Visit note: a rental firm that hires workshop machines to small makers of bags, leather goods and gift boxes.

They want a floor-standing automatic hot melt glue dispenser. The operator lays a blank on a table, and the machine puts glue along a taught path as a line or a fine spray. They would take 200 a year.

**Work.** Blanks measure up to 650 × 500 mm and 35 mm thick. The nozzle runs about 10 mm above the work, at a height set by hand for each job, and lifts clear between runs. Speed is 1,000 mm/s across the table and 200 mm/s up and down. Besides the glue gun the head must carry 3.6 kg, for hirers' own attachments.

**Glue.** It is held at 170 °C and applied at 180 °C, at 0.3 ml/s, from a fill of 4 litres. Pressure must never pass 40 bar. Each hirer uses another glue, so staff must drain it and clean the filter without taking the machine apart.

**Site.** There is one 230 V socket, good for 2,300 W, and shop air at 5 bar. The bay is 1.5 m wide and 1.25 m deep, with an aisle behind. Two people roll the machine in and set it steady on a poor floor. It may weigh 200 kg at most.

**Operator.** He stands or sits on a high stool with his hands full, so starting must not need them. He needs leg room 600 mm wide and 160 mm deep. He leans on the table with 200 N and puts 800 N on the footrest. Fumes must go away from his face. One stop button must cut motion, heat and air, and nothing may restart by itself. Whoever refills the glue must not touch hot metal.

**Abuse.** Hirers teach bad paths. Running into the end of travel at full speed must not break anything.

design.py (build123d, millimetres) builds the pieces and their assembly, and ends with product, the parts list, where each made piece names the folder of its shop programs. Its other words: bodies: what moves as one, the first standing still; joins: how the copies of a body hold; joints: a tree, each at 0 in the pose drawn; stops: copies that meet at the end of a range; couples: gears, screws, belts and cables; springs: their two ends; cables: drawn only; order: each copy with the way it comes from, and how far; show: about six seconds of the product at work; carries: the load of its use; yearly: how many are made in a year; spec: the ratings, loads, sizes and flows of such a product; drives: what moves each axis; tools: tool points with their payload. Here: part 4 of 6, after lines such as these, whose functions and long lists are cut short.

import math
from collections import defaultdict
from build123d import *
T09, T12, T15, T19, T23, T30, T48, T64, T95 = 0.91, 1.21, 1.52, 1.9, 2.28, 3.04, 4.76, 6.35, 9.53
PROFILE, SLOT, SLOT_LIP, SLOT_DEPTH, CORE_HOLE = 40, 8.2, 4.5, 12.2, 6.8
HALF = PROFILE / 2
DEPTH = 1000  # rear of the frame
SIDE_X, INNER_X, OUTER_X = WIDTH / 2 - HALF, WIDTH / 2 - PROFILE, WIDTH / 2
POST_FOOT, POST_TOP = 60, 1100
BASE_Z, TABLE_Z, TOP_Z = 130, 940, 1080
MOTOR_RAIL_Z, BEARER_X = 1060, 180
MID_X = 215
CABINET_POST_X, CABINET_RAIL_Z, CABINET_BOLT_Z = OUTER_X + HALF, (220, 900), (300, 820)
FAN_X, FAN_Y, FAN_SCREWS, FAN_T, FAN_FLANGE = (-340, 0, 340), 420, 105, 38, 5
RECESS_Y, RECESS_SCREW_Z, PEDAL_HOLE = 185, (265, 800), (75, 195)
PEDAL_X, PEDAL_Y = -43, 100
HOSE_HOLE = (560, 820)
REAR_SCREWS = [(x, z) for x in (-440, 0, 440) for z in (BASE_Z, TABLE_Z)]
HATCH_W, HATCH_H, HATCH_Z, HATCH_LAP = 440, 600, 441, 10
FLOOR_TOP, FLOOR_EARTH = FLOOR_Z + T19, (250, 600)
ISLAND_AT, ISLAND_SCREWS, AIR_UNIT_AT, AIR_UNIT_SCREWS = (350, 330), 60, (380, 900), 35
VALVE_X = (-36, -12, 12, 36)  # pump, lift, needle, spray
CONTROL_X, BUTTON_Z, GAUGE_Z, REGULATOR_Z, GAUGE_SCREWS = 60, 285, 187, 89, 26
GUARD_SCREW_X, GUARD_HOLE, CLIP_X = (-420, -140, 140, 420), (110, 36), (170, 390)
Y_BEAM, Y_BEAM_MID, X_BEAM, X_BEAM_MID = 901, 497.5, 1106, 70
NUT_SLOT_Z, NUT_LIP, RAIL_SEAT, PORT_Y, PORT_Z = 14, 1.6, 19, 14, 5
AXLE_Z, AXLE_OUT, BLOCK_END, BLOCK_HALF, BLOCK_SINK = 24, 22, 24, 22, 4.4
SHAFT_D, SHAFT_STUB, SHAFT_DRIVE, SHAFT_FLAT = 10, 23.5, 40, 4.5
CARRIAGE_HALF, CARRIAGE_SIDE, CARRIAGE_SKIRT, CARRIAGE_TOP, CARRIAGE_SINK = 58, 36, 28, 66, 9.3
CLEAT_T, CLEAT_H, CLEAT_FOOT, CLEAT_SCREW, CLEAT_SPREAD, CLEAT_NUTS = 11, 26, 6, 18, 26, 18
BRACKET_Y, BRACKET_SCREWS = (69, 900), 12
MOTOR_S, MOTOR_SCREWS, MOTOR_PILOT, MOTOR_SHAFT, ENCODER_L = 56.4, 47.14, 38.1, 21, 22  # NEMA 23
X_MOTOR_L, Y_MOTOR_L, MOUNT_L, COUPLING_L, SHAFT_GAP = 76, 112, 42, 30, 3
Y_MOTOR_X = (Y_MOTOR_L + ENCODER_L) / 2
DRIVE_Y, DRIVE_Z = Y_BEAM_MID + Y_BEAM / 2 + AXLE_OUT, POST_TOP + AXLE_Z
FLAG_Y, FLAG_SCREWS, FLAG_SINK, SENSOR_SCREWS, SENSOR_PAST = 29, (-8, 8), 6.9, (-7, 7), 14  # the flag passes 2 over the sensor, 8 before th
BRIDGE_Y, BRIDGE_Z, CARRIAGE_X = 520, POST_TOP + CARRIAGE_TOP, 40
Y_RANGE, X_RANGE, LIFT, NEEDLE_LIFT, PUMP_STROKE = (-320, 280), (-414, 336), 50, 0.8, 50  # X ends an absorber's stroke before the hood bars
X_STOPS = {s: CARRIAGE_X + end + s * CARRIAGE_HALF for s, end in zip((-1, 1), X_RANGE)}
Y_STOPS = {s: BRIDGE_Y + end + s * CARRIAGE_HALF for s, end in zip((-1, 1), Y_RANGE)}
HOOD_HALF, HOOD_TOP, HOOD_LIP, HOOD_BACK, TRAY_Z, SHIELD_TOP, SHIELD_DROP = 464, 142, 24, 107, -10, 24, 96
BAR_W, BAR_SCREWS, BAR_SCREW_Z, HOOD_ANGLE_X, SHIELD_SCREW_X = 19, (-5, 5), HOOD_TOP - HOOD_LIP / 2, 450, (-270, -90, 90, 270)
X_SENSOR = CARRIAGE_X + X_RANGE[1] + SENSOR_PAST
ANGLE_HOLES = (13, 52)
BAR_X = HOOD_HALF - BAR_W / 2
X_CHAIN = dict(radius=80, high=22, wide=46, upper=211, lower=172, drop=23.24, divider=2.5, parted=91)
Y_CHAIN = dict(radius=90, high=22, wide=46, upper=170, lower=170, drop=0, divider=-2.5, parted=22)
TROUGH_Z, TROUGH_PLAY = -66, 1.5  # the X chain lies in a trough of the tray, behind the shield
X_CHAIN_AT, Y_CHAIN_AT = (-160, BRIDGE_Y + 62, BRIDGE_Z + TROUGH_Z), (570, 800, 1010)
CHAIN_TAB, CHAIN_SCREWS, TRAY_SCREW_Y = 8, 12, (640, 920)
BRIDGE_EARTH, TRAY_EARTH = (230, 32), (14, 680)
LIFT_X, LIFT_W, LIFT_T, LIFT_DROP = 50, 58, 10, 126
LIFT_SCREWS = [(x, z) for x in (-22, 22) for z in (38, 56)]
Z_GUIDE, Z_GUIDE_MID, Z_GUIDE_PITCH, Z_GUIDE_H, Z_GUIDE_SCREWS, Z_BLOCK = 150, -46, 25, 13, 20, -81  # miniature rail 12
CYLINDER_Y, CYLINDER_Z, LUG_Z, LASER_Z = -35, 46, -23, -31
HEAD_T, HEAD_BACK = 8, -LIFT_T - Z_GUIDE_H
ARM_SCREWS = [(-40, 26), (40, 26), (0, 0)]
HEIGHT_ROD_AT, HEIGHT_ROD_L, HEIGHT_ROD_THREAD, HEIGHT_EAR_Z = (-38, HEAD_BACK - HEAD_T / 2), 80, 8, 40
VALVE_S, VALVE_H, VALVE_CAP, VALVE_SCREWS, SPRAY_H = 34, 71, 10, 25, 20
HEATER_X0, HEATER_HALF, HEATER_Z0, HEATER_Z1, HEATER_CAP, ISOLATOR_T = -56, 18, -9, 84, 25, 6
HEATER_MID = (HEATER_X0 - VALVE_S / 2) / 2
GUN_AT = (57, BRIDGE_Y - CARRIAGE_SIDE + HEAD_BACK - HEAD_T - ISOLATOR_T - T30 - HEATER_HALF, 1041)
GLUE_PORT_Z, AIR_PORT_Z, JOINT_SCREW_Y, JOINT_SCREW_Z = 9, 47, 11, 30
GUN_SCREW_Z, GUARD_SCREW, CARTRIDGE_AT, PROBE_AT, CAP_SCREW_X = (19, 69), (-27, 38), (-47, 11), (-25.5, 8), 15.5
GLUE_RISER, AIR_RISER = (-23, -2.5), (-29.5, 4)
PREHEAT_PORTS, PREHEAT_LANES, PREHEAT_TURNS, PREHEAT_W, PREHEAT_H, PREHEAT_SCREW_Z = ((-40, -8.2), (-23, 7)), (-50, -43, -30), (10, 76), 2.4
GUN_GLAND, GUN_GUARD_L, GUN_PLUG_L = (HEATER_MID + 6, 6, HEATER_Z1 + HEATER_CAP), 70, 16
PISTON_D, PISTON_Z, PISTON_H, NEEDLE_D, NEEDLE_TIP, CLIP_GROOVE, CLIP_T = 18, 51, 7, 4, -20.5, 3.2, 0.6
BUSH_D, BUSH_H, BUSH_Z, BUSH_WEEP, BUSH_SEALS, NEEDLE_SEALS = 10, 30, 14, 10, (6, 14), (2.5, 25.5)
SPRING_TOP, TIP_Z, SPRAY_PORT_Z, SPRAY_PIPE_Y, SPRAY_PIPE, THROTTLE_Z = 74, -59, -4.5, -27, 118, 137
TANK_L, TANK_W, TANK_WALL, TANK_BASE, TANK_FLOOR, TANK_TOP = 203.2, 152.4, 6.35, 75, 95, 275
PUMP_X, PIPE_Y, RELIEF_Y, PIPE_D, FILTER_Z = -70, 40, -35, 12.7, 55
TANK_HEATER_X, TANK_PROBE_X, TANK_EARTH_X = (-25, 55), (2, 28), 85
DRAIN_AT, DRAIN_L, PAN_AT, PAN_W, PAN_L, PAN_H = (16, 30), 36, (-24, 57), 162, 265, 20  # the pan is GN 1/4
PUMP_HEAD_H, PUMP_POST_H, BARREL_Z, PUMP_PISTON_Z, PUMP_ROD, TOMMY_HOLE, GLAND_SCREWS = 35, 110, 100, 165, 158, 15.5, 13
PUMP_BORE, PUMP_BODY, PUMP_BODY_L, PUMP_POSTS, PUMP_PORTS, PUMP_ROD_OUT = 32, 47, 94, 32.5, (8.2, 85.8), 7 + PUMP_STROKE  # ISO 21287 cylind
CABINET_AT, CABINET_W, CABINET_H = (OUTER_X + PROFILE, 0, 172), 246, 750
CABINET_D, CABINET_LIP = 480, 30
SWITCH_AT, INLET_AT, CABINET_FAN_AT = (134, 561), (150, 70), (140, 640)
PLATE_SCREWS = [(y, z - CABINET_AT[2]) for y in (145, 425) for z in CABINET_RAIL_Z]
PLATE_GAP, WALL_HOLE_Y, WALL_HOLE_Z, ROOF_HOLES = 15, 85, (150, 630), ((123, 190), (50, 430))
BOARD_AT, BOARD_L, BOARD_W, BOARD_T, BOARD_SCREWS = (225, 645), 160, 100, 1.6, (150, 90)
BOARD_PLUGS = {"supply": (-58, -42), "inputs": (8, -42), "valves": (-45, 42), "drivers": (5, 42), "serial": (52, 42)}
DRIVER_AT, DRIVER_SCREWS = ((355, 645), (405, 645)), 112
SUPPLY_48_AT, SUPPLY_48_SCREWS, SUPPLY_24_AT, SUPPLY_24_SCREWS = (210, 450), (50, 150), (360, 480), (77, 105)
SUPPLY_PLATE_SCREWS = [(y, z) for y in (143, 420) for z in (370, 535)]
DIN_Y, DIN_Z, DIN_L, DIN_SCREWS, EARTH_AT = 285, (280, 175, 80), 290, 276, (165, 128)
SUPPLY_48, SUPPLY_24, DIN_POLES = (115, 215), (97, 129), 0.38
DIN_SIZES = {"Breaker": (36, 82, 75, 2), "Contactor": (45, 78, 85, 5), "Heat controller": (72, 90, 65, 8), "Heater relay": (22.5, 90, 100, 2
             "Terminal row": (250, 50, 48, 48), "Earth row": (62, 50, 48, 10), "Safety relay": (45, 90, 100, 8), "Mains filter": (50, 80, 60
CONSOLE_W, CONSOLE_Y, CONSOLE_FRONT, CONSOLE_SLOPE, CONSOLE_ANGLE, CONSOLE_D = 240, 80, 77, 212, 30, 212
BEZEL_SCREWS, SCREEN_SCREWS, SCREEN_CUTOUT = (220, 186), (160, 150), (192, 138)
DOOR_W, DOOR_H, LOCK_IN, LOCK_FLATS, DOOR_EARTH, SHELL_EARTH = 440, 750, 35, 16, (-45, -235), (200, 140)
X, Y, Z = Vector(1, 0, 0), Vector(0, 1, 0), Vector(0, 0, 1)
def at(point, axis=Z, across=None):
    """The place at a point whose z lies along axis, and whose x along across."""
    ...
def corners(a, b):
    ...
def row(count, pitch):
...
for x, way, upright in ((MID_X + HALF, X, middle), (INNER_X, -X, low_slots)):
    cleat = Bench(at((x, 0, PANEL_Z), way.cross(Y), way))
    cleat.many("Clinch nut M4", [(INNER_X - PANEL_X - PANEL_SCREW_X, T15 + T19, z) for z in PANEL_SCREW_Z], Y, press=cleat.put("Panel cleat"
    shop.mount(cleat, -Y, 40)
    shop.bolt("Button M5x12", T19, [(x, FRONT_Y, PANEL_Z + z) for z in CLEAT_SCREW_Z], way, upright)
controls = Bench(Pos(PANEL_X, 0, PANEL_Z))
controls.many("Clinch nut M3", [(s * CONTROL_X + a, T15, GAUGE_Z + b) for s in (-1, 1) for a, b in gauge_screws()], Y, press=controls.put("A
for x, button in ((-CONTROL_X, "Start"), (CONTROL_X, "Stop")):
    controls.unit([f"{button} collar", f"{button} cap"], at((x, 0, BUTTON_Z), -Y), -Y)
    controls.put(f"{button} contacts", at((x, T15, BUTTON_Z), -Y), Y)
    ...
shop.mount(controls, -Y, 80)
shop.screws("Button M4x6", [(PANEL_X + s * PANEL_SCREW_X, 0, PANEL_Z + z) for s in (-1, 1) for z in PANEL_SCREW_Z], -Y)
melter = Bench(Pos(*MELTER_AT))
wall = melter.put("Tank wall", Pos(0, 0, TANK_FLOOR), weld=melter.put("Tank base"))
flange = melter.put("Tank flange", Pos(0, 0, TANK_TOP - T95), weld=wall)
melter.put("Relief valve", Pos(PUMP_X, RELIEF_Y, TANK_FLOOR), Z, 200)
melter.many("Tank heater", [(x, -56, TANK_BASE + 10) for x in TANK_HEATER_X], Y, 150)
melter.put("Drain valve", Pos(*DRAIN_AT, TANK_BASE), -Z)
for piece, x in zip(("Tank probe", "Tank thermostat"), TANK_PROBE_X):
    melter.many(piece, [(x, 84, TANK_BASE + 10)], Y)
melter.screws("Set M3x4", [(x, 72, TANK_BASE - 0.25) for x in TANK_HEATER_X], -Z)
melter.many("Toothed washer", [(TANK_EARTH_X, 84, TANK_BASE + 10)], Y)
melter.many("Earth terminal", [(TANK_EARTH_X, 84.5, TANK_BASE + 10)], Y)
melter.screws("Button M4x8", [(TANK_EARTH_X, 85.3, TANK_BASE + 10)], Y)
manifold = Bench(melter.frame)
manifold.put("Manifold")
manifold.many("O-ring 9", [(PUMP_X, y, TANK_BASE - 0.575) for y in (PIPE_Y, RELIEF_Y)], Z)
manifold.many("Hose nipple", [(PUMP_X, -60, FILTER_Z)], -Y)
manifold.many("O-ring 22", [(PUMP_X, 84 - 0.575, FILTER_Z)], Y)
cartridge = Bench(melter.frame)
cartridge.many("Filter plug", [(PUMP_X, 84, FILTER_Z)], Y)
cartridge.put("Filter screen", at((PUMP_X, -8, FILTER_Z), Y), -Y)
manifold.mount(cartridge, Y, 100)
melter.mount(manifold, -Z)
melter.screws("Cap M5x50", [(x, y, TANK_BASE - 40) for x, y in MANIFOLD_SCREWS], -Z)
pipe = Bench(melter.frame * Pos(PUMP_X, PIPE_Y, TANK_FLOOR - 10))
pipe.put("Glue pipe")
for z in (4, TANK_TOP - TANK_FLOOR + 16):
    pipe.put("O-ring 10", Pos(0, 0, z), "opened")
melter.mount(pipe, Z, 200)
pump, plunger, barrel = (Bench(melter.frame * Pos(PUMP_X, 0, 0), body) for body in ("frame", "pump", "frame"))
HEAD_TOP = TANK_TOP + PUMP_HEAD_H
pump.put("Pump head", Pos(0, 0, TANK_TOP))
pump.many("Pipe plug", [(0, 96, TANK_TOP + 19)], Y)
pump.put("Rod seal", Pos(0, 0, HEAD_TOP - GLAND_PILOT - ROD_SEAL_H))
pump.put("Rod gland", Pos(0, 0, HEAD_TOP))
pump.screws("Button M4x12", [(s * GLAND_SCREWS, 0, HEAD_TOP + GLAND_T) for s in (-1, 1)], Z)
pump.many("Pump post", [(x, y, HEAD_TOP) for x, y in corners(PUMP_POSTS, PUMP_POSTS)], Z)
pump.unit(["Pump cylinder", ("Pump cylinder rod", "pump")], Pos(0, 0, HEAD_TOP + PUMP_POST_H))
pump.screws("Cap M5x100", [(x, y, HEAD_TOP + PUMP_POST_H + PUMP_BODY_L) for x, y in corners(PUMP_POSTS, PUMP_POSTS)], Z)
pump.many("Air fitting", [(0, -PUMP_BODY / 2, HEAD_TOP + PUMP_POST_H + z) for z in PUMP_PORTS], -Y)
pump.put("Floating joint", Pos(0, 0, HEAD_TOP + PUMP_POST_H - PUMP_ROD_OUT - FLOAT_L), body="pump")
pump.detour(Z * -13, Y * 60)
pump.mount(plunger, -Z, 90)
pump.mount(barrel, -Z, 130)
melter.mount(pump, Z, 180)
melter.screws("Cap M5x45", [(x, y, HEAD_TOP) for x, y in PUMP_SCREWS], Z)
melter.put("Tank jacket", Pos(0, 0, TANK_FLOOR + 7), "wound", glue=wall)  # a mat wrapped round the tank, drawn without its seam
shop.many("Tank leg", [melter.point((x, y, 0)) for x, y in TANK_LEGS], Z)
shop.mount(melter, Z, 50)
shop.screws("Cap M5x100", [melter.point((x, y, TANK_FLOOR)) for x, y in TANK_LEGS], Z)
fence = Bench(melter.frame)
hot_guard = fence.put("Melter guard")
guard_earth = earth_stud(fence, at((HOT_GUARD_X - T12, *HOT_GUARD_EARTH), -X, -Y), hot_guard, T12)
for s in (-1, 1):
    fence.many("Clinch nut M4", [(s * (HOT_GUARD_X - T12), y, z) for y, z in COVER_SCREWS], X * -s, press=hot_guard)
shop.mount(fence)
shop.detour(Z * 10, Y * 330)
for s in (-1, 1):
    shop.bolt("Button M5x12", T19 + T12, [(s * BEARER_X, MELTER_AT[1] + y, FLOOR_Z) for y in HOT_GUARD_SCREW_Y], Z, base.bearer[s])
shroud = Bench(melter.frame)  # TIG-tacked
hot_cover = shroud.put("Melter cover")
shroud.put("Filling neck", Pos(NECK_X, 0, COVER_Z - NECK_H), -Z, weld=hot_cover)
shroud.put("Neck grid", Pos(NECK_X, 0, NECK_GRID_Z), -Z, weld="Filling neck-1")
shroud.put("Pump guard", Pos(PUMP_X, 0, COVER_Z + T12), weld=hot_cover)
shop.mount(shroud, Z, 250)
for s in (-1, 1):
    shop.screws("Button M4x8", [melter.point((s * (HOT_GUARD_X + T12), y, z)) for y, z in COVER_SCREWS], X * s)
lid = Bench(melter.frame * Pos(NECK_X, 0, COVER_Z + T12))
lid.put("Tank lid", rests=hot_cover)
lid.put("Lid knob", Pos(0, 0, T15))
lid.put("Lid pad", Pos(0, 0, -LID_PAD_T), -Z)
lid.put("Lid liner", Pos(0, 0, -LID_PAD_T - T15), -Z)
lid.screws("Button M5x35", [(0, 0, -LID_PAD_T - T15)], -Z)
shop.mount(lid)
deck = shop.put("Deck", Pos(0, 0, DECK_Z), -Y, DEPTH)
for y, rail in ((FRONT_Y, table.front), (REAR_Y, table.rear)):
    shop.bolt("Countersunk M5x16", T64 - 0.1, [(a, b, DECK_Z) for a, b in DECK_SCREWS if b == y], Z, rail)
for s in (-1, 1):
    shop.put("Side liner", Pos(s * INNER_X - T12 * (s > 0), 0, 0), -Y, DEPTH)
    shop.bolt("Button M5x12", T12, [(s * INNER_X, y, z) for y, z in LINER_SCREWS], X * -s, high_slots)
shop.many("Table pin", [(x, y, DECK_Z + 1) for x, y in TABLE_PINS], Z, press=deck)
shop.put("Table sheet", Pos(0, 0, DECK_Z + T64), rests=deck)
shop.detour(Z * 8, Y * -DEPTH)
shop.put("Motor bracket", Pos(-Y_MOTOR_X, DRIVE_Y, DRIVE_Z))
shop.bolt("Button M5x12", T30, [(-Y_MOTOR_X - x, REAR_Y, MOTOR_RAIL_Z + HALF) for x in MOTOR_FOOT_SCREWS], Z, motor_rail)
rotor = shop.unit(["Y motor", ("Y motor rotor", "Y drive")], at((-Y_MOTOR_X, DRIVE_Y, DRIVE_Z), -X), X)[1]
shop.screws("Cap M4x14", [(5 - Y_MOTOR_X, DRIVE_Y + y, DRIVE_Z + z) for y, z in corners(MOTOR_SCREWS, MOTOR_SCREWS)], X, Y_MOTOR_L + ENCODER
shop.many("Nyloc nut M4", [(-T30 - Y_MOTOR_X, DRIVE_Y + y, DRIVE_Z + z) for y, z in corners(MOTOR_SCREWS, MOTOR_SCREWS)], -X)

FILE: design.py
for s, idler in ((-1, "Y idler left"), (1, "Y idler right")):
    inner, outer = Y_MOTOR_X + MOTOR_SHAFT + SHAFT_GAP, SIDE_X - SHAFT_DRIVE
    couplings = [at((s * (x + (COUPLING_L - SHAFT_GAP) / 2), DRIVE_Y, DRIVE_Z), X * -s) for x in (inner, outer)]
    coupling = shop.put("Coupling", couplings[0], X * s, body="Y drive", clamp=rotor)
    shaft = shop.put("Cross shaft", at((s * inner, DRIVE_Y, DRIVE_Z), X * s), X * s, body="Y drive")
    JOINS.append([coupling, shaft, "clamp"])
    coupling = shop.put("Coupling", couplings[1], X * s, body="Y drive", clamp=shaft)
    y_module = belt_module("Y", at((s * SIDE_X, Y_BEAM_MID, POST_TOP), Z, Y), "frame", "bridge", idler, s, BRIDGE_Y - Y_BEAM_MID, min(-s, 0))
    shop.mount(y_module, X * s, 70)
    JOINS.append([coupling, y_module.shaft, "clamp"])
    for y in BRACKET_Y:
        shop.put("Module bracket", at((s * INNER_X, y, TOP_Z), Z, X * -s), X * -s)
        shop.bolt("Button M5x20", T95, [(s * INNER_X, y + a, TOP_Z) for a in row(2, 2 * BRACKET_SCREWS)], X * -s, side[s, TOP_Z])
        shop.bolt("Button M4x14", T95, [(s * INNER_X, y + a, POST_TOP + NUT_SLOT_Z) for a in row(2, 2 * BRACKET_SCREWS)], X * -s, y_module)
    for (way, y), end in zip(Y_STOPS.items(), Y_RANGE):
        buffer = end_stop(shop, y_module, Vector(s * OUTER_X, y, POST_TOP), Y * way, X * s, "Cap M4x20", heavy=True)
        STOPS.append({"joint": "Y", "at": end, "between": [y_module.carriage, buffer]})
Y_SENSOR = Vector(OUTER_X, BRIDGE_Y + Y_RANGE[1] + SENSOR_PAST, POST_TOP + NUT_SLOT_Z)
shop.put("Home sensor", at(Y_SENSOR, X), X)
shop.bolt("Button M4x16", 12, [Y_SENSOR + Y * y for y in SENSOR_SCREWS], X, y_module)
guard = shop.put("Shaft guard", Pos(0, DEPTH, MOTOR_RAIL_Z), Z, 220)
shop.bolt("Button M5x12", T12, [(x, DEPTH, MOTOR_RAIL_Z) for x in GUARD_SCREW_X], Y, motor_rail)
shop.put("Motor cable entry", at((GUARD_HOLE[0], DEPTH + T12, MOTOR_RAIL_Z + GUARD_HOLE[1]), -Y), Y, 15, snap=guard)
shop.many("Cable clip", [(x, DEPTH + T12, MOTOR_RAIL_Z + GUARD_HOLE[1]) for x in CLIP_X], Y, 15, snap=guard)
trough = Bench(Pos(OUTER_X, 0, TOP_Z))
tray_earth = earth_stud(trough, at((*TRAY_EARTH, Y_CHAIN_AT[2] - TOP_Z), Z, -Y), trough.put("Chain tray"), T15)
shop.mount(trough, X)
shop.bolt("Button M5x12", T15, [(OUTER_X, y, TOP_Z) for y in TRAY_SCREW_Y], X, side[1, TOP_Z])

# Bridge
bridge = Bench(Pos(0, BRIDGE_Y, BRIDGE_Z), "bridge")
bridge.steps = shop.steps
x_module = belt_module("X", bridge.frame * Pos(X_BEAM_MID, 0, 0), "bridge", "carriage", "X idler", 1, CARRIAGE_X - X_BEAM_MID, 1)
shop.mount(x_module)
for s in (-1, 1):
    for piece, x, nuts, feet in (("Wide cleat", SIDE_X, row(2, 2 * CLEAT_NUTS), row(2, 2 * CLEAT_SPREAD)), ("Narrow cleat", CLEAT_SPREAD - SIDE_X, [0], [0])):
        bridge.put(piece, at((x, s * HALF, 0), Z, X * s))
        bridge.bolt("Button M4x16", CLEAT_T, [(x + a, s * HALF, NUT_SLOT_Z) for a in nuts], Y * s, x_module)
        bridge.screws("Button M5x16", [(x + a, s * (HALF + CLEAT_SCREW), CLEAT_FOOT) for a in feet], Z)
bridge.put("Splash shield", way=Y)
gutter = Bench(bridge.frame, "bridge")
bridge_earth = earth_stud(gutter, Pos(*BRIDGE_EARTH, TROUGH_Z), gutter.put("Bridge tray"), T12)
bridge.mount(gutter, Y)
bridge.bolt("Button M4x8", 2 * T12, beam_screws()[:4], Y, x_module, 80)
for (way, x), end in zip(X_STOPS.items(), X_RANGE):
    buffer = end_stop(bridge, x_module, Vector(x, HALF, 0), X * way, Y, "Cap M4x18", 2 * T12)
    STOPS.append({"joint": "X", "at": end, "between": [x_module.carriage, buffer]})
bridge.put("Chain bracket", Pos(Y_CHAIN_AT[0], 0, 0), Y)
bridge.bolt("Button M4x6", T15, [(Y_CHAIN_AT[0] + x, HALF, NUT_SLOT_Z) for x in row(2, 24)], Y, x_module)
bridge.many("Home sensor", [(X_SENSOR, HALF + 2 * T12, NUT_SLOT_Z)], Y, 80)
bridge.bolt("Button M4x20", 12 + 2 * T12, beam_screws()[-2:], Y, x_module, 70)

# Lift
lift = Bench(Pos(LIFT_X, BRIDGE_Y - CARRIAGE_SIDE, BRIDGE_Z), "carriage")
head = Bench(lift.frame, "head")
head.steps = lift.steps
lift.put("Lift plate")
lift.put("Z guide rail", at((0, -LIFT_T, Z_GUIDE_MID), -Y, Z), -Y)
lift.screws("Cap M3x10", [(0, -LIFT_T - 3.5, Z_GUIDE_MID + z) for z in guide_holes(Z_GUIDE, Z_GUIDE_PITCH)], -Y)
head.put("Z guide block", at((0, -LIFT_T, Z_BLOCK), -Y, Z), -Z, 80)
head.put("Head plate", way=-Y)
head.screws("Cap M3x8", [(x, HEAD_BACK - HEAD_T + 3, Z_BLOCK + z) for x, z in corners(Z_GUIDE_SCREWS, Z_GUIDE_SCREWS)], -Y)
ram = Bench(lift.frame, "carriage")
ram.put("Cylinder mount")
ram.unit(["Lift cylinder", ("Lift rod", "head")], Pos(0, CYLINDER_Y, CYLINDER_Z), Z, 90)
ram.put("Thin nut M5", Pos(0, CYLINDER_Y, LUG_Z), -Z, body="head")
ram.many("Small air elbow", [(0, CYLINDER_Y, CYLINDER_Z + 94)], Z)
lift.mount(ram, Z, 20)
head.put("Height rod", Pos(*HEIGHT_ROD_AT, LUG_Z - HEIGHT_ROD_THREAD), Z, 100)
height_nuts = [head.put("Thin nut M4", Pos(*HEIGHT_ROD_AT, HEIGHT_EAR_Z + z)) for z in (0, 2.2)]  # jammed lower on the rod, they stop the tip 11 to 50 over the table
LASER_ROOT = Vector(LIFT_W / 2, -LIFT_T / 2, LASER_Z)
arm = lift.put("Laser arm", Pos(LASER_ROOT), X)
JOINS.append([arm, lift.put("Laser pointer", at(LASER_ROOT + LASER_AT - LASER_WAY * 31, LASER_WAY), LASER_WAY, 60), "clamp"])
shop.mount(lift, -Y)
carriage = Bench(body="carriage")
carriage.steps = shop.steps
carriage.screws("Cap M5x25", [lift.point((x, -LIFT_T - 8, z)) for x, z in LIFT_SCREWS], -Y)
carriage.many("Small air fitting", [lift.point((-9, CYLINDER_Y, CYLINDER_Z + 7))], -X)
carriage.put("Chain arm", Pos(CARRIAGE_X, BRIDGE_Y, BRIDGE_Z + CARRIAGE_TOP))
carriage.screws("Button M4x14", [(CARRIAGE_X + x, BRIDGE_Y + y, BRIDGE_Z + CARRIAGE_TOP + T48) for x, y in ARM_SCREWS], Z)

# Gun: needle valve, spray body and heater block
valve, spray, needle, gun = (Bench(Pos(*GUN_AT), body) for body in ("head", "head", "needle", "head"))
bush, tip = Bench(valve.frame * Pos(0, 0, BUSH_Z), "head"), Bench(valve.frame, "head")
valve.put("Valve body")
bush.put("Seal bush")
for piece, heights in (("O-ring 4", NEEDLE_SEALS), ("O-ring 7", BUSH_SEALS)):
    bush.step([bush.note(piece, Pos(0, 0, z)) for z in heights], "opened")  # O-rings are stretched or folded into their grooves
valve.mount(bush, Z, 70)
stem = needle.put("Needle")
needle.put("Needle piston", Pos(0, 0, PISTON_Z), press=stem)  # the fit seals, the clips carry
for z in (PISTON_Z - CLIP_T, PISTON_Z + PISTON_H):
    needle.put("E-clip", Pos(0, 0, z), -X, 15, snap=stem)
needle.put("O-ring 15", Pos(0, 0, PISTON_Z + PISTON_H / 2), "opened")
spray.put("Spray body")
tip.put("Nozzle tube", Pos(0, 0, TIP_Z), -Z, braze=tip.put("Nozzle"))
tip.put("Nozzle seal", Pos(0, 0, -6), "opened")  # greased, and stretched over a sleeve on the thread into its groove
spray.mount(tip, -Z)
spray.put("Air cap", way=-Z, travel=60)
elbow = spray.put("Spray elbow", way=-Y)  # set upright in locking thread sealant for 230 C
valve.put("O-ring 9", Pos(0, 0, 0.575), -Z)
valve.mount(spray, -Z)
valve.screws("Cap M3x20", [(x, y, 5.5 - SPRAY_H) for x, y in corners(VALVE_SCREWS, VALVE_SCREWS)], -Z)
valve.mount(needle, Z, 100)
valve.put("Needle spring", Pos(0, 0, PISTON_Z + PISTON_H))
valve.put("Valve cap", Pos(0, 0, VALVE_H))
valve.screws("Cap M3x16", [(x, y, VALVE_H + VALVE_CAP) for x, y in corners(VALVE_SCREWS, VALVE_SCREWS)], Z)
lift_stop = valve.screws("Set M5x25", [(0, 0, PISTON_Z + PISTON_H + 4 + NEEDLE_LIFT + 25)], Z)[0]
valve.put("Thin nut M5", Pos(0, 0, VALVE_H + VALVE_CAP))
valve.many("O-ring 4", [(0.575 - VALVE_S / 2, y, z) for (_, y), z in ((GLUE_RISER, GLUE_PORT_Z), (AIR_RISER, AIR_PORT_Z))], -X)
valve.many("O-ring 3", [(0.575 - VALVE_S / 2, y, SPRAY_PORT_Z) for _, y in PREHEAT_PORTS], -X)
air_pipe = valve.put("Spray pipe", Pos(0, SPRAY_PIPE_Y, -2))
JOINS.extend([[elbow, air_pipe, "crimp"], [valve.put("Spray throttle", Pos(0, SPRAY_PIPE_Y, THROTTLE_Z)), air_pipe, "crimp"]])  # compression ferrules
gun.put("Heater block")
gun.many("Riser plug", [(x, y, HEATER_Z0) for x, y in (GLUE_RISER, AIR_RISER)], -Z)
gun.put("Preheat plate", way=Y)
gun.screws("Countersunk M3x8", [(HEATER_MID, HEATER_HALF + T30 - 0.09, z) for z in PREHEAT_SCREW_Z], Y)
gun.many("Gun heater", [(CARTRIDGE_AT[0], s * CARTRIDGE_AT[1], HEATER_Z1 - 60.3) for s in (-1, 1)], Z, 70)  # they slide in with heat paste; the cap's rim keeps them
for piece, s in (("Temperature probe", -1), ("Thermal cut-out", 1)):
    gun.many(piece, [(PROBE_AT[0], s * PROBE_AT[1], HEATER_Z1 - 25.3)], Z)
cap, GUN_EARTH = Bench(gun.frame, "head"), Vector(HEATER_MID, -14, HEATER_Z1 + HEATER_CAP - 12)
cap.put("Terminal cap")
cap.screws("Button M5x14", [GUN_EARTH - Y * 6], -Y)
for piece, y in (("Contact washer", 0), ("Earth block", 1)):  # the cap's ceiling keeps the block from turning
    cap.many(piece, [GUN_EARTH + Y * y], Y)
    cap.detour(Y * 10, Z * -25)
gun.mount(cap)
gun.screws("Cap M3x30", [(HEATER_MID + s * CAP_SCREW_X, 0, HEATER_Z1 + HEATER_CAP) for s in (-1, 1)], Z)
gun.step([gun.note("Lead gland", Pos(*GUN_GLAND)), gun.note("Gun plug", Pos(*GUN_GLAND) * Pos(0, 0, GUN_GUARD_L))], Z)
gun.put("Air inlet", Pos(HEATER_X0, 0, GLUE_PORT_Z), -X)
gun.many("Glue swivel", [(HEATER_X0, 0, AIR_PORT_Z)], -X, 12)
gun.mount(valve, X)
gun.screws("Cap M4x35", [(VALVE_S / 2 - 5, s * JOINT_SCREW_Y, JOINT_SCREW_Z) for s in (-1, 1)], X)
fitter = Bench(gun.frame, "head")
fitter.steps = shop.steps
fitter.put("Heat isolator", way=-Y)
fitter.mount(gun, -Y)
fitter.screws("Cap M4x50", [(HEATER_MID, 4.5 - HEATER_HALF, z) for z in GUN_SCREW_Z], -Y)
fitter.put("Tube union", Plane(UNION_AT - GUN_AT, z_dir=UNION_WAY).location, -Y)
fitter.put("Gun socket", Pos(*GUN_GLAND) * Pos(0, 0, GUN_GUARD_L + GUN_PLUG_L))
fitter.put("Heater cover", way=-Y)
fitter.screws("Button M4x8", [(GUARD_SCREW[0], -HEATER_HALF - T12, GUARD_SCREW[1])], -Y)

# Cable chains and hood
X_CHAIN_FRAME, Y_CHAIN_FRAME = Pos(*X_CHAIN_AT), at(Y_CHAIN_AT, Z, -Y)
for axis, chain, frame, fixed, moving in (("Y", Y_CHAIN, Y_CHAIN_FRAME, "frame", "bridge"), ("X", X_CHAIN, X_CHAIN_FRAME, "bridge", "carriage")):
    for end, body, z in (("lower", fixed, 2), ("upper", moving, 2 * chain["radius"] - chain["drop"] + 2)):
        run = Bench(frame, body)
        run.steps = shop.steps
        run.put(f"{axis} chain {end} run", travel=70)
        run.screws("Button M3x8", [(x, y, z) for x, y in chain_screws(chain, end)], Z)
        if body != "carriage":  # the chain arm is tapped
            run.many("Nyloc nut M3", [(x, y, z - 2 - (T12 if axis == "X" else T15)) for x, y in chain_screws(chain, end)], -Z)
            run.detour(Z * -8, Y * 80)
bridge.put("Hood", way=Y, travel=130)
for s in (-1, 1):
    bridge.put("Hood bar", Pos(s * BAR_X, -HALF, 0), -Y)
    bridge.bolt("Button M4x10", T48, [(s * BAR_X + x, -HALF, NUT_SLOT_Z) for x in BAR_SCREWS], -Y, x_module)
    bridge.screws("Button M5x14", [(s * BAR_X, -HALF - T48, BAR_SCREW_Z)], -Y)
    bridge.many("Nyloc nut M5", [(s * BAR_X, T09 - HALF, BAR_SCREW_Z)], Y, 12)
    corner = Vector(s * HOOD_ANGLE_X, HOOD_BACK, TRAY_Z)
    bridge.put("Hood angle", at(corner, Z, -Y), X * s, 70)
    for seat, way, wall in ((corner - Y * ANGLE_HOLES[0], Z, T12), (corner + Z * ANGLE_HOLES[1], -Y, T09)):
        bridge.many("Nyloc nut M4", [seat + way * 3], way)
        bridge.detour(way * 45, X * s * 45)
        bridge.screws("Button M4x10", [seat - way * wall], -way)
        bridge.detour(way * -13, Y * 40, Z * 200)  # down behind the hood

# Cabinet: shell, ends and console are stitch-welded
cabinet = Bench(Pos(*CABINET_AT))
shell = cabinet.put("Cabinet shell")
cabinet.put("Cabinet floor", way=-Z, weld=shell)
roof = cabinet.put("Cabinet roof", Pos(0, 0, CABINET_H - T12), weld=shell)
CONSOLE_AT = Pos(CABINET_W / 2, CONSOLE_Y, CABINET_H)
desk = Bench(cabinet.frame * CONSOLE_AT * console_desk())
console = desk.put("Console", console_desk().inverse(), weld=roof)
desk.many("Clinch nut M4", [(x, y, -T12) for x, y in corners(*BEZEL_SCREWS)], -Z, press=console)
desk.detour(Vector(desk.way(-Z)) * 5, X * CONSOLE_W)
cabinet.mount(desk)
for s in (-1, 1):
    cabinet.put("Console cheek", CONSOLE_AT * Pos(s * CONSOLE_W / 2 - T12 * (s > 0), 0, 0), X * s, weld=console)
door = hinged_door(cabinet, "door", "Cabinet door", cabinet.frame * at((CABINET_W, (CABINET_D + DOOR_W) / 2, CABINET_H / 2), X), DOOR_W, DOOR_H, T12, shell)
door_earth = earth_stud(door, at((*DOOR_EARTH, 0), -Z, -Y), "Cabinet door-1", T15)
shell_earth = earth_stud(cabinet, at((SHELL_EARTH[0], CABINET_D - T12, SHELL_EARTH[1]), -Y, -Z), shell, T12)
for piece, z in zip(("Lower cable entry", "Upper cable entry"), WALL_HOLE_Z):
    cabinet.put(piece, at((T12, WALL_HOLE_Y, z), -X), X, 15, snap=shell)
for piece, (x, y) in zip(("Grommet", "Roof cable entry"), ROOF_HOLES):
    cabinet.put(piece, Pos(x, y, CABINET_H - T12), -Z, 15, snap=roof)
cabinet.unit(["Main switch front", "Main switch dial"], at((SWITCH_AT[0], 0, SWITCH_AT[1]), -Y), -Y)
cabinet.put("Main switch contacts", at((SWITCH_AT[0], T12, SWITCH_AT[1]), -Y), Y)
cabinet.many("Mains inlet", [(INLET_AT[0], CABINET_D, INLET_AT[1])], Y)

cabinet.screws("Button M3x10", [(INLET_AT[0] + x, CABINET_D + 3, INLET_AT[1]) for x in row(2, 42)], Y)
cabinet.many("Nyloc nut M3", [(INLET_AT[0] + x, CABINET_D - T12, INLET_AT[1]) for x in row(2, 42)], -Y)
fit_fan(cabinet, at((CABINET_FAN_AT[0], CABINET_D - T12, CABINET_FAN_AT[1]), -Y), T12, at((0, 0, FAN_T), -Z))  # it blows outward
screen, desk.steps = Bench(desk.frame), cabinet.steps
screen.put("Screen bezel")
screen.unit(["Screen case", "Screen foil", "Screen glass"], Pos(0, 0, T15))
screen.screws("Button M3x6", [(x, y, 0) for x, y in corners(*SCREEN_SCREWS)], -Z)
desk.mount(screen)
desk.screws("Button M4x6", [(x, y, T15) for x, y in corners(*BEZEL_SCREWS)], Z)
shop.mount(cabinet, X)
for y, z in PLATE_SCREWS:
    cabinet_rail[z + CABINET_AT[2]].nuts.append(shop.note("Slot nut M5", at(cabinet.point((-SLOT_LIP, y, z)), X)))
shop.many("Plate standoff", [cabinet.point((T12, y, z)) for y, z in PLATE_SCREWS], X)

# Control gear, on the mounting plate: x to the rear, y up
gear = Bench(cabinet.frame * at((T12 + PLATE_GAP + T23, 0, 0), X))
plate = gear.put("Mounting plate", at((T23, 0, 0), X).inverse())
for d, points in plate_nuts().items():
    gear.many(f"Clinch nut M{d}", [(x, y, -T23) for x, y in points], -Z, press=plate)
plate_earth = earth_stud(gear, Pos(*EARTH_AT, 0), plate, T23)
gear.many("Board standoff", [(x, y, 0) for x, y in plate_nuts()[3]], Z)
power = Bench(gear.frame * Pos(0, 0, 10 + T23))
power.put("Supply plate", Pos(0, 0, -T23))
for piece, (x, y), pattern, screw in (("Drive supply", SUPPLY_48_AT, SUPPLY_48_SCREWS, "Button M4x6"), ("Control supply", SUPPLY_24_AT, SUPPLY_24_SCREWS, "Button M3x4")):
    power.put(piece, Pos(x, y, 0))
    power.screws(screw, [(x + a, y + b, -T23) for a, b in corners(*pattern)], -Z)  # the supplies allow 4 and 2 deep
gear.mount(power)
power.steps = gear.steps
power.screws("Button M3x8", [(x, y, 0) for x, y in SUPPLY_PLATE_SCREWS], Z)
for x, y in DRIVER_AT:
    gear.put("Stepper driver", Pos(x, y, 0))
    gear.screws("Button M4x8", [(x, y + b, 3) for b in row(2, DRIVER_SCREWS)], Z)
gear.put("Motion board", Pos(*BOARD_AT, 10))
gear.screws("Button M3x6", [(BOARD_AT[0] + a, BOARD_AT[1] + b, 10 + BOARD_T) for a, b in corners(*BOARD_SCREWS)], Z)
DIN_UNITS = ([("Breaker", -108), ("Contactor", -64), ("Heat controller", 0), ("Heater relay", 54), ("Heater relay", 82), ("Heater relay", 110)],
             [("Earth row", -90), ("Safety relay", -20), ("Mains filter", 80)], [("Terminal row", 0)])
for y, units in zip(DIN_Z, DIN_UNITS):
    rail = gear.put("DIN rail", Pos(DIN_Y, y, 0))
    gear.screws("Button M4x6", [(DIN_Y + x, y, 1) for x in row(2, DIN_SCREWS)], Z)
    JOINS.extend([gear.put(piece, Pos(DIN_Y + x, y, 0), X, DIN_L), rail, "clamp"] for piece, x in units)  # each slides on from the rail's end
shop.mount(gear, X, 260)
shop.screws("Button M5x12", [gear.point((y, z, 0)) for y, z in PLATE_SCREWS], X)
hang(shop, door)

# Rear panel with the filling hatch
rear = Bench(Pos(0, DEPTH, 0))
hatch = hinged_door(rear, "hatch", "Filling hatch", at((-HATCH_W / 2, DEPTH + T12, HATCH_Z), Y, -X), HATCH_W, HATCH_H, HATCH_LAP, rear.put("Rear panel"))
hang(rear, hatch)
shop.put("Drip pan", melter.frame * Pos(*PAN_AT), Y, 300, rests=sheet)
shop.mount(rear, Y)
for z, rail in ((BASE_Z, base.rear), (TABLE_Z, table.rear)):
    shop.bolt("Button M5x12", T12, [(x, DEPTH, h) for x, h in REAR_SCREWS if h == z], Y, rail)


def filled(steps):
    """The order without the nut steps of profiles that take no nuts."""
    return [{**s, "steps": filled(s["steps"])} if "group" in s else s for s in steps if s.get("put", True)]


# ---------------------------------------------------------------- cables and tubes
# A cable of several cores is drawn to the first of its terminals, and its ties are left out

CABLES = []
LEAD, GREY, LIVE, NEUTRAL, EARTH, PLUS = "black rubber", "grey plastic", "#6b3a1e plastic", "#2848b0 plastic", "#7aa822 plastic", "#c02020 plastic"
AIR, BLUE_AIR = "#c9c6c0 plastic", "#1e96dc plastic"  # PTFE; the blue tubes in the base are polyurethane
HOT = {colour: colour.replace("plastic", "silicone") for colour in (GREY, LIVE, NEUTRAL, EARTH)}  # leads at tank and gun
LOOM_X = CABINET_AT[0] + 135  # the plane of the wiring, in front of the control gear
DUCT_X, RISER_X = INNER_X - 40, OUTER_X + 80
# The first block of each group in the terminal row; a group of one potential is bridged, and the last five blocks are spare
T_LIVE, T_NEUTRAL, T_PLUS, T_ZERO, T_STOP, T_RESET, T_DUMP, T_IN, T_OUT = 0, 3, 7, 13, 21, 25, 27, 28, 38
EARTH_CLAMPS = [(k, row_side) for row_side in (-1, 1) for k in range(DIN_SIZES["Earth row"][3])]


def cable(d, finish, *route):
    """A route of corners, rounded at 3.5 diameters or at a fourth number; a body's name holds for the corners after it."""
    body, knots = "frame", []
    for item in route:
        if isinstance(item, str):
            body = item
        else:
            x, y, z, radius = (*item, 3.5 * d)[:4]
            knots.append((body, Vector(x, y, z), radius))
    ways = [(b[1] - a[1]).normalized() for a, b in zip(knots, knots[1:])]
    through = [(*knots[0][:2], ways[0])]
    for (body, corner, radius), before, after in zip(knots[1:], ways, ways[1:]):
        half = math.radians(before.get_angle(after)) / 2
        reach = max(radius * math.tan(half), d)
        start, steps = corner - before * reach, math.ceil(half / 0.28)
        through.append((body, start, before))
        for k in range(1, steps):
            inward, sin, cos = (after - before * after.dot(before)).normalized(), math.sin(2 * half * k / steps), math.cos(2 * half * k / steps)
            through.append((body, start + (before * sin + inward * (1 - cos)) * radius, before * cos + inward * sin))
        through.append((body, corner + after * reach, after))
    through.append((*knots[-1][:2], ways[-1]))
    apart = [p for p, q in zip(through, through[1:]) if (q[1] - p[1]).length > 0.3] + through[-1:]
    CABLES.append({"d": d, "finish": finish, "through": [[b, [round(v, 2) for v in p], [round(v, 4) for v in way]] for b, p, way in apart]})


def pole(unit, k, side):
    """The k-th terminal in the upper (1) or lower (-1) row of a unit on the top-hat rails."""
    piece, _, copy = unit.partition("-")
    wide, high, deep, poles = DIN_SIZES[piece]
    return (PLACES[piece][int(copy or 1) - 1] * Pos(row(poles, wide / poles)[k], side * DIN_POLES * high, deep - 16)).position


def terminal(k, side=-1):
    return pole("Terminal row", k, side)


def earth():
    """The next free clamp of the earth row: each takes one conductor."""
    return pole("Earth row", *EARTH_CLAMPS.pop(0))


def supply(volts, k):
    """Terminals 0 to 4: live, neutral, earth, minus, plus."""
    (x, y), (_, long) = (SUPPLY_48_AT, SUPPLY_48) if volts == 48 else (SUPPLY_24_AT, SUPPLY_24)
    return power.point((x + row(5, 16)[k], y - long / 2 + 7, 16))


def plug(name, offset=0):
    return gear.point((BOARD_AT[0] + BOARD_PLUGS[name][0] + offset, BOARD_AT[1] + BOARD_PLUGS[name][1], 10 + BOARD_T))


def driver(axis, y):
    x, middle = DRIVER_AT["XY".index(axis)]
    return gear.point((x, middle + y, 85))


def loom(point):
    """From a terminal out to the plane of the wiring, where the wires lie in ten layers."""
    return [point, Vector(LOOM_X + 4 * (len(CABLES) % 10), point.Y, point.Z)]


def wire(d, finish, start, end):
    (_, a), (_, b) = loom(start), loom(end)
    square = [(a.X, a.Y, b.Z)] if min(abs(a.Y - b.Y), abs(a.Z - b.Z)) > 8 * d else []
    cable(d, finish, start, a, *square, b, end)


def to_base(start, hole, y, z, x=DUCT_X):
    """Through the lower (0) or upper (1) grommet in the cabinet's wall."""
    spot, (_, out) = cabinet.point((0, WALL_HOLE_Y + y, WALL_HOLE_Z[hole] + z)), loom(start)
    return [start, out, (out.X, spot.Y, spot.Z), (x, spot.Y, spot.Z)]


def to_roof(start, x, y, z):
    spot, (_, out) = cabinet.point((ROOF_HOLES[1][0] + x, ROOF_HOLES[1][1] + y, CABINET_H - 30)), loom(start)
    return [start, out, (out.X, out.Y, spot.Z), spot, (spot.X, spot.Y, z)]


def to_riser(x, a, b):
    """Through the side panel and up to the Y chain."""
    y, z = HOSE_HOLE[0] + b, HOSE_HOLE[1] - a
    return [(x, y, z), (RISER_X + a, y, z)]


def y_chain(a, b):
    """a, b: the lane, across the chain and toward the middle of its bend."""
    x, y, radius = Y_CHAIN_AT[0] + a, Y_CHAIN_AT[1], Y_CHAIN["radius"] - b
    low = Y_CHAIN_AT[2] + Y_CHAIN["high"] / 2 + b
    return [(x, HOSE_HOLE[0] + b, low), "bridge", (x, y + radius, low, radius), (x, y + radius, low + 2 * radius, radius)]


def to_bridge(a, b):
    """Through the Y chain and down to the bridge's tray."""
    first = y_chain(a, b)
    (x, _, z, _), y, low = first[-1], X_CHAIN_AT[1] - a, X_CHAIN_AT[2] + X_CHAIN["high"] / 2 - b
    return [*first, (x, y - 9, z, 62 + a), (HOOD_HALF - 40, y - 9, z), (HOOD_HALF - 190, y, low)]


def both_chains(a, b):
    first = to_bridge(a, b)
    (_, y, low), radius = first[-1], X_CHAIN["radius"] + b
    bend = X_CHAIN_AT[0] - radius
    return [*first, (bend, y, low, radius), "carriage", (bend, y, low + 2 * radius, radius), (CARRIAGE_X + 40 - a, y, low + 2 * radius)]


# Mains: inlet, main switch, breaker, filter, fused live terminals; the contactor's poles 0 to 2 switch drive supply, 48 V and heaters
for k, (s, colour) in enumerate(((-1, LIVE), (1, NEUTRAL))):
    pin = cabinet.point((INLET_AT[0] + s * 6.5, CABINET_D - 34, INLET_AT[1] + 4))
    feed, load = (cabinet.point((SWITCH_AT[0] + s * 12, T12 + 62, SWITCH_AT[1] + z)) for z in (-12, 12))
    cable(3, colour, pin, (pin.X + 60, 110, pin.Z), (feed.X, 110, feed.Z), feed)
    top = pole("Breaker", k, 1)
    cable(3, colour, load, (load.X, top.Y, load.Z), (load.X, top.Y, top.Z), top)
    wire(3, colour, pole("Breaker", k, -1), pole("Mains filter", k, 1))
    wire(3, colour, pole("Mains filter", k, -1), terminal((T_LIVE, T_NEUTRAL)[k]))
pin = cabinet.point((INLET_AT[0], CABINET_D - 34, INLET_AT[1] - 4))
cable(3, EARTH, *loom(earth()), (pin.X, 200, pin.Z), pin)
cable(3, EARTH, *loom(earth()), plate_earth[0] + X * 90, *plate_earth)
cable(3, EARTH, *loom(earth()), *shell_earth)
cable(3, EARTH, *loom(earth()), shell_earth[0] + (0, -30, 30), shell_earth[0] + (0, -30, -60), "door", door_earth[0] - Z * 60, door_earth[1])  # a loop at the hinge
cable(3, EARTH, *to_base(earth(), 0, 9, -14, SIDE_X), FRAME_EARTH + (0, -56, 3.5), FRAME_EARTH + (0, -18, 3.5))
cable(3, EARTH, *to_base(earth(), 0, 9, -7, DUCT_X + 14), (DUCT_X, 480, 260), floor_earth[0] + (0, -30, 30), *floor_earth)
cable(3, EARTH, *to_base(earth(), 0, 3, -6, DUCT_X + 18), (240, 580, 260), *guard_earth)
cable(3, EARTH, *to_roof(earth(), -15, 0, tray_earth[0].Z), (tray_earth[0].X, HOSE_HOLE[0], tray_earth[0].Z), tray_earth[1])
run = to_bridge(5.5, 0.5)
cable(3, EARTH, *to_roof(earth(), -4, 14, run[0][2]), *run[:-1], bridge_earth[0] + (40, 10, 0), *bridge_earth)
for colour, start, end in (
        (LIVE, terminal(T_LIVE, 1), pole("Contactor", 0, -1)), (LIVE, pole("Contactor", 0, 1), supply(48, 0)), (NEUTRAL, terminal(T_NEUTRAL, 1), supply(48, 1)),
        (EARTH, earth(), supply(48, 2)), (LIVE, terminal(T_LIVE + 1, 1), supply(24, 0)), (NEUTRAL, terminal(T_NEUTRAL + 1, 1), supply(24, 1)),
        (EARTH, earth(), supply(24, 2)), (EARTH, earth(), pole("Mains filter", 2, 1)), (LIVE, terminal(T_LIVE + 2, 1), pole("Contactor", 2, -1)),
        *[(LIVE, pole("Contactor", 2, 1), pole(f"Heater relay-{n}", 0, -1)) for n in (1, 2, 3)]):
    wire(2.6, colour, start, end)

# 48 V to the drivers, 24 V and signals
wire(2.6, PLUS, supply(48, 4), pole("Contactor", 1, -1))
for axis in "XY":
    wire(2.6, PLUS, pole("Contactor", 1, 1), driver(axis, -45))
    wire(2.6, LEAD, supply(48, 3), driver(axis, -40))
for k, (colour, first) in enumerate(((PLUS, T_PLUS), (LEAD, T_ZERO))):
    wire(2.6, colour, supply(24, 4 - k), terminal(first, 1))
    wire(2, colour, terminal(first + 1, 1), plug("supply", 5 * k))
    wire(2, colour, terminal(first + 2, 1), pole("Heat controller", k, -1))
    wire(2, colour, terminal(first + 3, 1), pole("Safety relay", k, -1))
    for n in range(3):
        wire(1.6, colour, pole("Heat controller", 2 * n + k + 1, 1), pole(f"Heater relay-{n + 1}", k, 1))

# Stop circuit: two channels through the stop button; the reset loop through Start and the contactor's mirror contact (pole 3); outputs to its coil (pole 4) and the dump valve
for k in range(4):
    wire(1.6, PLUS, terminal(T_STOP + k, 1), pole("Safety relay", 2 + k, -1))
for start, end in ((terminal(T_RESET, 1), pole("Safety relay", 6, -1)), (terminal(T_RESET + 1, 1), pole("Contactor", 3, -1)), (pole("Contactor", 3, 1), pole("Safety relay", 7, -1)),
                   (terminal(T_PLUS + 4, 1), pole("Safety relay", 0, 1)), (pole("Safety relay", 1, 1), pole("Contactor", 4, 1)),
                   (terminal(T_PLUS + 5, 1), pole("Safety relay", 2, 1)), (pole("Safety relay", 3, 1), terminal(T_DUMP, 1))):
    wire(2, PLUS, start, end)
for start, end in ((terminal(T_ZERO + 4, 1), pole("Contactor", 4, -1)), (terminal(T_ZERO + 5, 1), pole("Safety relay", 4, 1)), (pole("Safety relay", 5, 1), terminal(T_IN + 1))):
    wire(2, LEAD, start, end)

# Board, drivers, screen and fan
wire(7, GREY, terminal(T_IN, 1), plug("inputs"))
wire(6, GREY, terminal(T_OUT, 1), plug("valves"))
wire(4, GREY, pole("Heat controller", 0, 1), plug("serial", 3.5))
for k, axis in enumerate("XY"):
    wire(4, GREY, plug("drivers", 10 * k), driver(axis, 34))
    wire(3, GREY, terminal(T_IN + 8), driver(axis, 44))  # alarm
socket, spot = desk.point((0, 0, T15 - 32)), cabinet.point((*ROOF_HOLES[0], 0))
cable(5, GREY, socket, desk.point((0, 0, -56)), (spot.X, spot.Y, plug("serial").Z), (spot.X, *tuple(plug("serial"))[1:]), plug("serial"))
fan = cabinet.point((CABINET_FAN_AT[0], CABINET_D - 20, CABINET_FAN_AT[1] - 59.5))
cable(3, LEAD, *loom(terminal(T_PLUS)), (fan.X, fan.Y - 50, terminal(T_PLUS).Z + 60), fan - Z * 60, fan)

# In the base: buttons, fans, pedal, valves, melter
for k, x, y in ((T_STOP, CONTROL_X, -12), (T_RESET, -CONTROL_X, -4)):
    contacts = controls.point((x, T15 + 48, BUTTON_Z))
    cable(5, GREY, *to_base(terminal(k), 1, y, 12, contacts.X), contacts - Z * 6)
for k, x in enumerate(FAN_X):
    fan = plenum.point((x, FAN_Y - 59.5, -20))
    cable(3, LEAD, *to_base(terminal(T_ZERO + k), 1, 4 * k, -6, DUCT_X + 5 * k), (DUCT_X + 5 * k, 300 + 5 * k, fan.Z), (fan.X, 300 + 5 * k, fan.Z), fan)
cable(5.5, GREY, *to_base(terminal(T_IN), 0, -14, 0), (MID_X + 30, *PEDAL_HOLE), (165, *PEDAL_HOLE), (122, 100, 153), (88, 168, 192), (10, 177, 190),
      (PEDAL_X, 177, 159), (PEDAL_X, PEDAL_Y + 56, 159))
island, air_unit = Vector(*ISLAND_AT, FLOOR_TOP), Vector(*AIR_UNIT_AT, FLOOR_TOP)
cable(6, GREY, *to_base(terminal(T_OUT), 0, -6, -12), island + (90, 100, 14), island + (0, 100, 14), island + (0, 30, 14))
cable(5, GREY, *to_base(terminal(T_DUMP), 0, -6, 13, DUCT_X + 20), air_unit + (80, 42, 220), air_unit + (0, 42, 220), air_unit + (0, 42, 190))
reeds = pump.point((PUMP_BODY / 2, 0, HEAD_TOP + PUMP_POST_H + PUMP_BODY_L / 2))
cable(4, LEAD, *to_base(terminal(T_IN + 6), 0, 2, 14), (DUCT_X, reeds.Y, reeds.Z), reeds)
nipple = melter.point((PUMP_X, -84, FILTER_Z))
cable(5, LEAD, *to_base(pole("Heater relay-2", 1, -1), 0, 2, -13, DUCT_X - 10), nipple + (200, -150, 70), nipple + (60, 6, 0), nipple + (7, 6, 0))


def tank_lead(x, lane):
    end = melter.point((x, 84, TANK_BASE + 10))
    return [end + Y * (28 + 4 * lane), end + Y * 15 * (TANK_PROBE_X[0] <= x <= TANK_PROBE_X[1] + 4)]


for lane, (d, colour, start, x) in enumerate(((2.6, NEUTRAL, terminal(T_NEUTRAL + 1), TANK_HEATER_X[1] + 3), (2, LIVE, pole("Heater relay-1", 1, -1), TANK_PROBE_X[1] - 4),
                                              (3, GREY, pole("Heat controller", 3, -1), TANK_PROBE_X[0]), (2.6, NEUTRAL, terminal(T_NEUTRAL + 2), TANK_HEATER_X[0] - 3))):
    turn, end = tank_lead(x, lane)
    cable(d, HOT[colour], *to_base(start, 0, 4 * lane, 0, DUCT_X + 4 * lane), (144 + 4 * lane, 600, end.Z), (144 + 4 * lane, turn.Y, end.Z), turn, end)
for x in (TANK_HEATER_X[0] + 3, TANK_HEATER_X[1] - 3):
    cable(2, HOT[LIVE], *tank_lead(TANK_PROBE_X[1] + 4, -1)[::-1], *tank_lead(x, -1))
stud = melter.point((TANK_EARTH_X + 18, 87, TANK_BASE + 10))
cable(3, HOT[EARTH], *to_base(earth(), 0, -5, 0, DUCT_X - 5), (138, 600, stud.Z), (138, stud.Y, stud.Z), stud)

# Air: filter, valve island, regulators and gauges; the valves work pump, lift, needle and spray
cable(8, BLUE_AIR, air_unit + (-22, -15, 130), air_unit + (-130, -15, 130), island + (-100, -16, 16), island + (-64, -16, 16))
for s, x in ((-1, VALVE_X[0]), (1, VALVE_X[3])):
    body, inlet = controls.point((s * CONTROL_X, 34, REGULATOR_Z)), island + (x, -46, 40)
    cable(6, BLUE_AIR, island + (64, 14 * s, 16), island + (96 + 5 * s, 14 * s, 16), island + (96 + 5 * s, -150, 120), body + (-63, 80, 8), body - X * 63, body - X * 42)
    cable(6, BLUE_AIR, body + X * 42, body + X * 63, body + (63, 110, -30), inlet - Y * 50, inlet)
    gauge = controls.point((s * CONTROL_X, 44, GAUGE_Z))
    cable(4, BLUE_AIR, body + Z * 36, body + Z * 54, body + (0, 40, 54), gauge + Y * 30, gauge)


def port(valve, y):
    return island + (VALVE_X[valve], y, 70)


for y, z in zip((4, -16), PUMP_PORTS):
    start, end = port(0, y), pump.point((0, -PUMP_BODY / 2 - 21, HEAD_TOP + PUMP_POST_H + z))
    cable(6, BLUE_AIR, start, (start.X, start.Y, end.Z), (end.X, start.Y, end.Z), end)

# Motors and home sensors
for d, y, lane in ((7, -28, -3), (4.5, 0, 4)):
    rear, grommet = DEPTH + 32 + lane, Vector(GUARD_HOLE[0] - lane, DEPTH, MOTOR_RAIL_Z + GUARD_HOLE[1])
    cable(d, LEAD, *to_roof(driver("Y", y), lane + 8, 10, 975), (CABINET_POST_X + lane, 530, 930), (CABINET_POST_X + lane, rear, 930), (INNER_X, rear, grommet.Z),
          (grommet.X, rear, grommet.Z), (grommet.X, DRIVE_Y + lane, grommet.Z), (Y_MOTOR_X, DRIVE_Y + lane, DRIVE_Z - 22))
end = Y_SENSOR + (6, 20, -9)
cable(3, LEAD, *to_roof(terminal(T_IN + 3), -12, 8, Y_CHAIN_AT[2] + 4), (end.X, HOSE_HOLE[0], Y_CHAIN_AT[2] + 4), (end.X, end.Y, Y_CHAIN_AT[2] + 4), end)
X_AXLE = X_BEAM / 2 + AXLE_OUT
motor = bridge.point((X_BEAM_MID + X_AXLE, BLOCK_HALF + MOUNT_L, AXLE_Z))
for d, start, spot, lane, rest in (
        (7, driver("X", -28), (12, -6), (17, 4.5), [(-58, 18), (-MOTOR_S / 2, 18)]),
        (4.5, driver("X", 0), (4, -12), (13.5, -5.5), [(-61.5, 22), (-32, 22), (-32, 122), (0, 122), (0, X_MOTOR_L + ENCODER_L)])):
    run = y_chain(*lane)
    cable(d, LEAD, *to_roof(start, *spot, run[0][2]), *run, *[(motor.X + x, motor.Y + y, run[-1][2]) for x, y in rest])
run, end = y_chain(18.5, -3), bridge.point((X_SENSOR + 26, HALF + 10, NUT_SLOT_Z))
x, _, z, _ = run[-1]
cable(3, LEAD, *to_roof(terminal(T_IN + 2), 2, -2, run[0][2]), *run, (x, end.Y + 14, z), end + (90, 14, 0), end + (15, 14, 0), end + X * 7, end)

# To the head


def head_tube(d, finish, valve, y, lane, *rest):
    start = port(valve, y)
    riser = to_riser(start.X, *lane)
    cable(d, finish, start, (start.X, start.Y, riser[0][2]), *riser, *both_chains(*lane), *rest)


cylinder, swivel, air_inlet = lift.point((0, CYLINDER_Y, CYLINDER_Z)), gun.point((HEATER_X0 - SWIVEL_L, 0, AIR_PORT_Z)), gun.point(AIR_INLET_END + (HEATER_X0, 0, GLUE_PORT_Z))
# The glue hose is one length from manifold to gun: a PTFE core of 4 bore in earthed steel braid, wound with its heater up to both end fittings, with
# its own Pt100 and thermal fuse. Up to the cuff 4 of aerogel felt keep its skin under 60 C; the whip beside the hot gun has only a braided sleeve.
HOSE_CUFF, HOSE_LANE, HOSE_D, HOSE_BEND, HOSE_LOOP_X = Vector(0, 488, 1268), (-12.2, 0), 16, 50, 106
*run, (_, y, z) = both_chains(*HOSE_LANE)
cable(HOSE_D, LEAD, nipple, (nipple.X, HOSE_HOLE[0], nipple.Z), (100, HOSE_HOLE[0], nipple.Z), *to_riser(410, *HOSE_LANE), *run,
      (HOSE_LOOP_X, y, z, HOSE_BEND), (HOSE_LOOP_X, y - 2 * HOSE_BEND, z, HOSE_BEND), HOSE_CUFF)
cable(8, "stainless steel", "carriage", HOSE_CUFF, (-36, 478, 1266), "head", (-36, 444, 1195), (-43, 444, 1126), (*(swivel - X * 31), 25), swivel)
head_tube(6, AIR, 2, 4, (2, -5.5), (46, 512, 1246), (10, 474, 1252), (-20, 456, 1262), "head", UNION_AT + UNION_WAY * 66, UNION_AT + UNION_WAY * UNION_L)
# The needle's air tube stands upright as far as the Y beam's top, which it passes at the end of X
cable(4, AIR, "head", UNION_AT, UNION_AT - UNION_WAY * 12, air_inlet + Z * 36, air_inlet)
head_tube(4, AIR, 1, 4, (10, 5.5), (26, 524, 1258), (4, 494, 1246), (-16, 466, 1246), cylinder + (-66, 0, 7), cylinder + (-30, 0, 7))
head_tube(4, AIR, 1, -16, (1, 5.5), (56, 520, 1254), cylinder + (4, 24, 42), cylinder + (0, 36, 108), cylinder + (0, 17, 108))
throttle = gun.point((0, SPRAY_PIPE_Y, THROTTLE_Z + 36))
head_tube(4, BLUE_AIR, 3, 4, (5.5, 5.5), (45, 520, 1259), (28, 472, 1258), "head", (10, 436, 1238), (14, 416, 1282), (66, 405, 1286), throttle + Z * 20, throttle)
laser = lift.point(LASER_ROOT + LASER_AT + LASER_WAY * 31)
for d, k, x, lane, rest in ((2.5, T_OUT + 4, -4, (1, 0.5), [(70, 500, 1252), (122, 456, 1250, 40), (*(laser + LASER_WAY * 35), 50), laser]),
                            (3, T_IN + 4, -10, (10, 0.5), [(46, 520, 1252), cylinder + (0, 40, 40), cylinder + (0, 8.75, 40)])):
    cable(d, LEAD, *to_roof(terminal(k), x, -8, y_chain(*lane)[0][2]), *both_chains(*lane), *rest)
gland, gun_plug, lane = gun.point(GUN_GLAND) - Z * 5, gun.point(GUN_GLAND) + Z * GUN_GUARD_L, (8, -5.5)
splice = loom(terminal(T_NEUTRAL + 3))[1] + (0, 40, 170)
cable(5, AIR, splice, *to_roof(splice, -6, 2, y_chain(*lane)[0][2])[2:], *both_chains(*lane), (36, 515, 1254), (35, 474, 1254), (32, 462, 1290), "head",
      gun_plug + Z * 66, gun_plug + Z * 2 * GUN_PLUG_L)
cable(5, AIR, "head", gun_plug + Z * 4, gland)
for colour, start in ((LIVE, pole("Heater relay-3", 1, -1)), (NEUTRAL, terminal(T_NEUTRAL + 3)), (EARTH, earth()), (GREY, pole("Heat controller", 7, -1))):
    cable(1.6, colour, start, (splice.X, start.Y, start.Z), splice - Z * 25, splice)

# The cores of the gun's lead, crimped under the terminal cap in glass fibre sleeves
(heater_x, heater_y), (probe_x, probe_y) = CARTRIDGE_AT, PROBE_AT
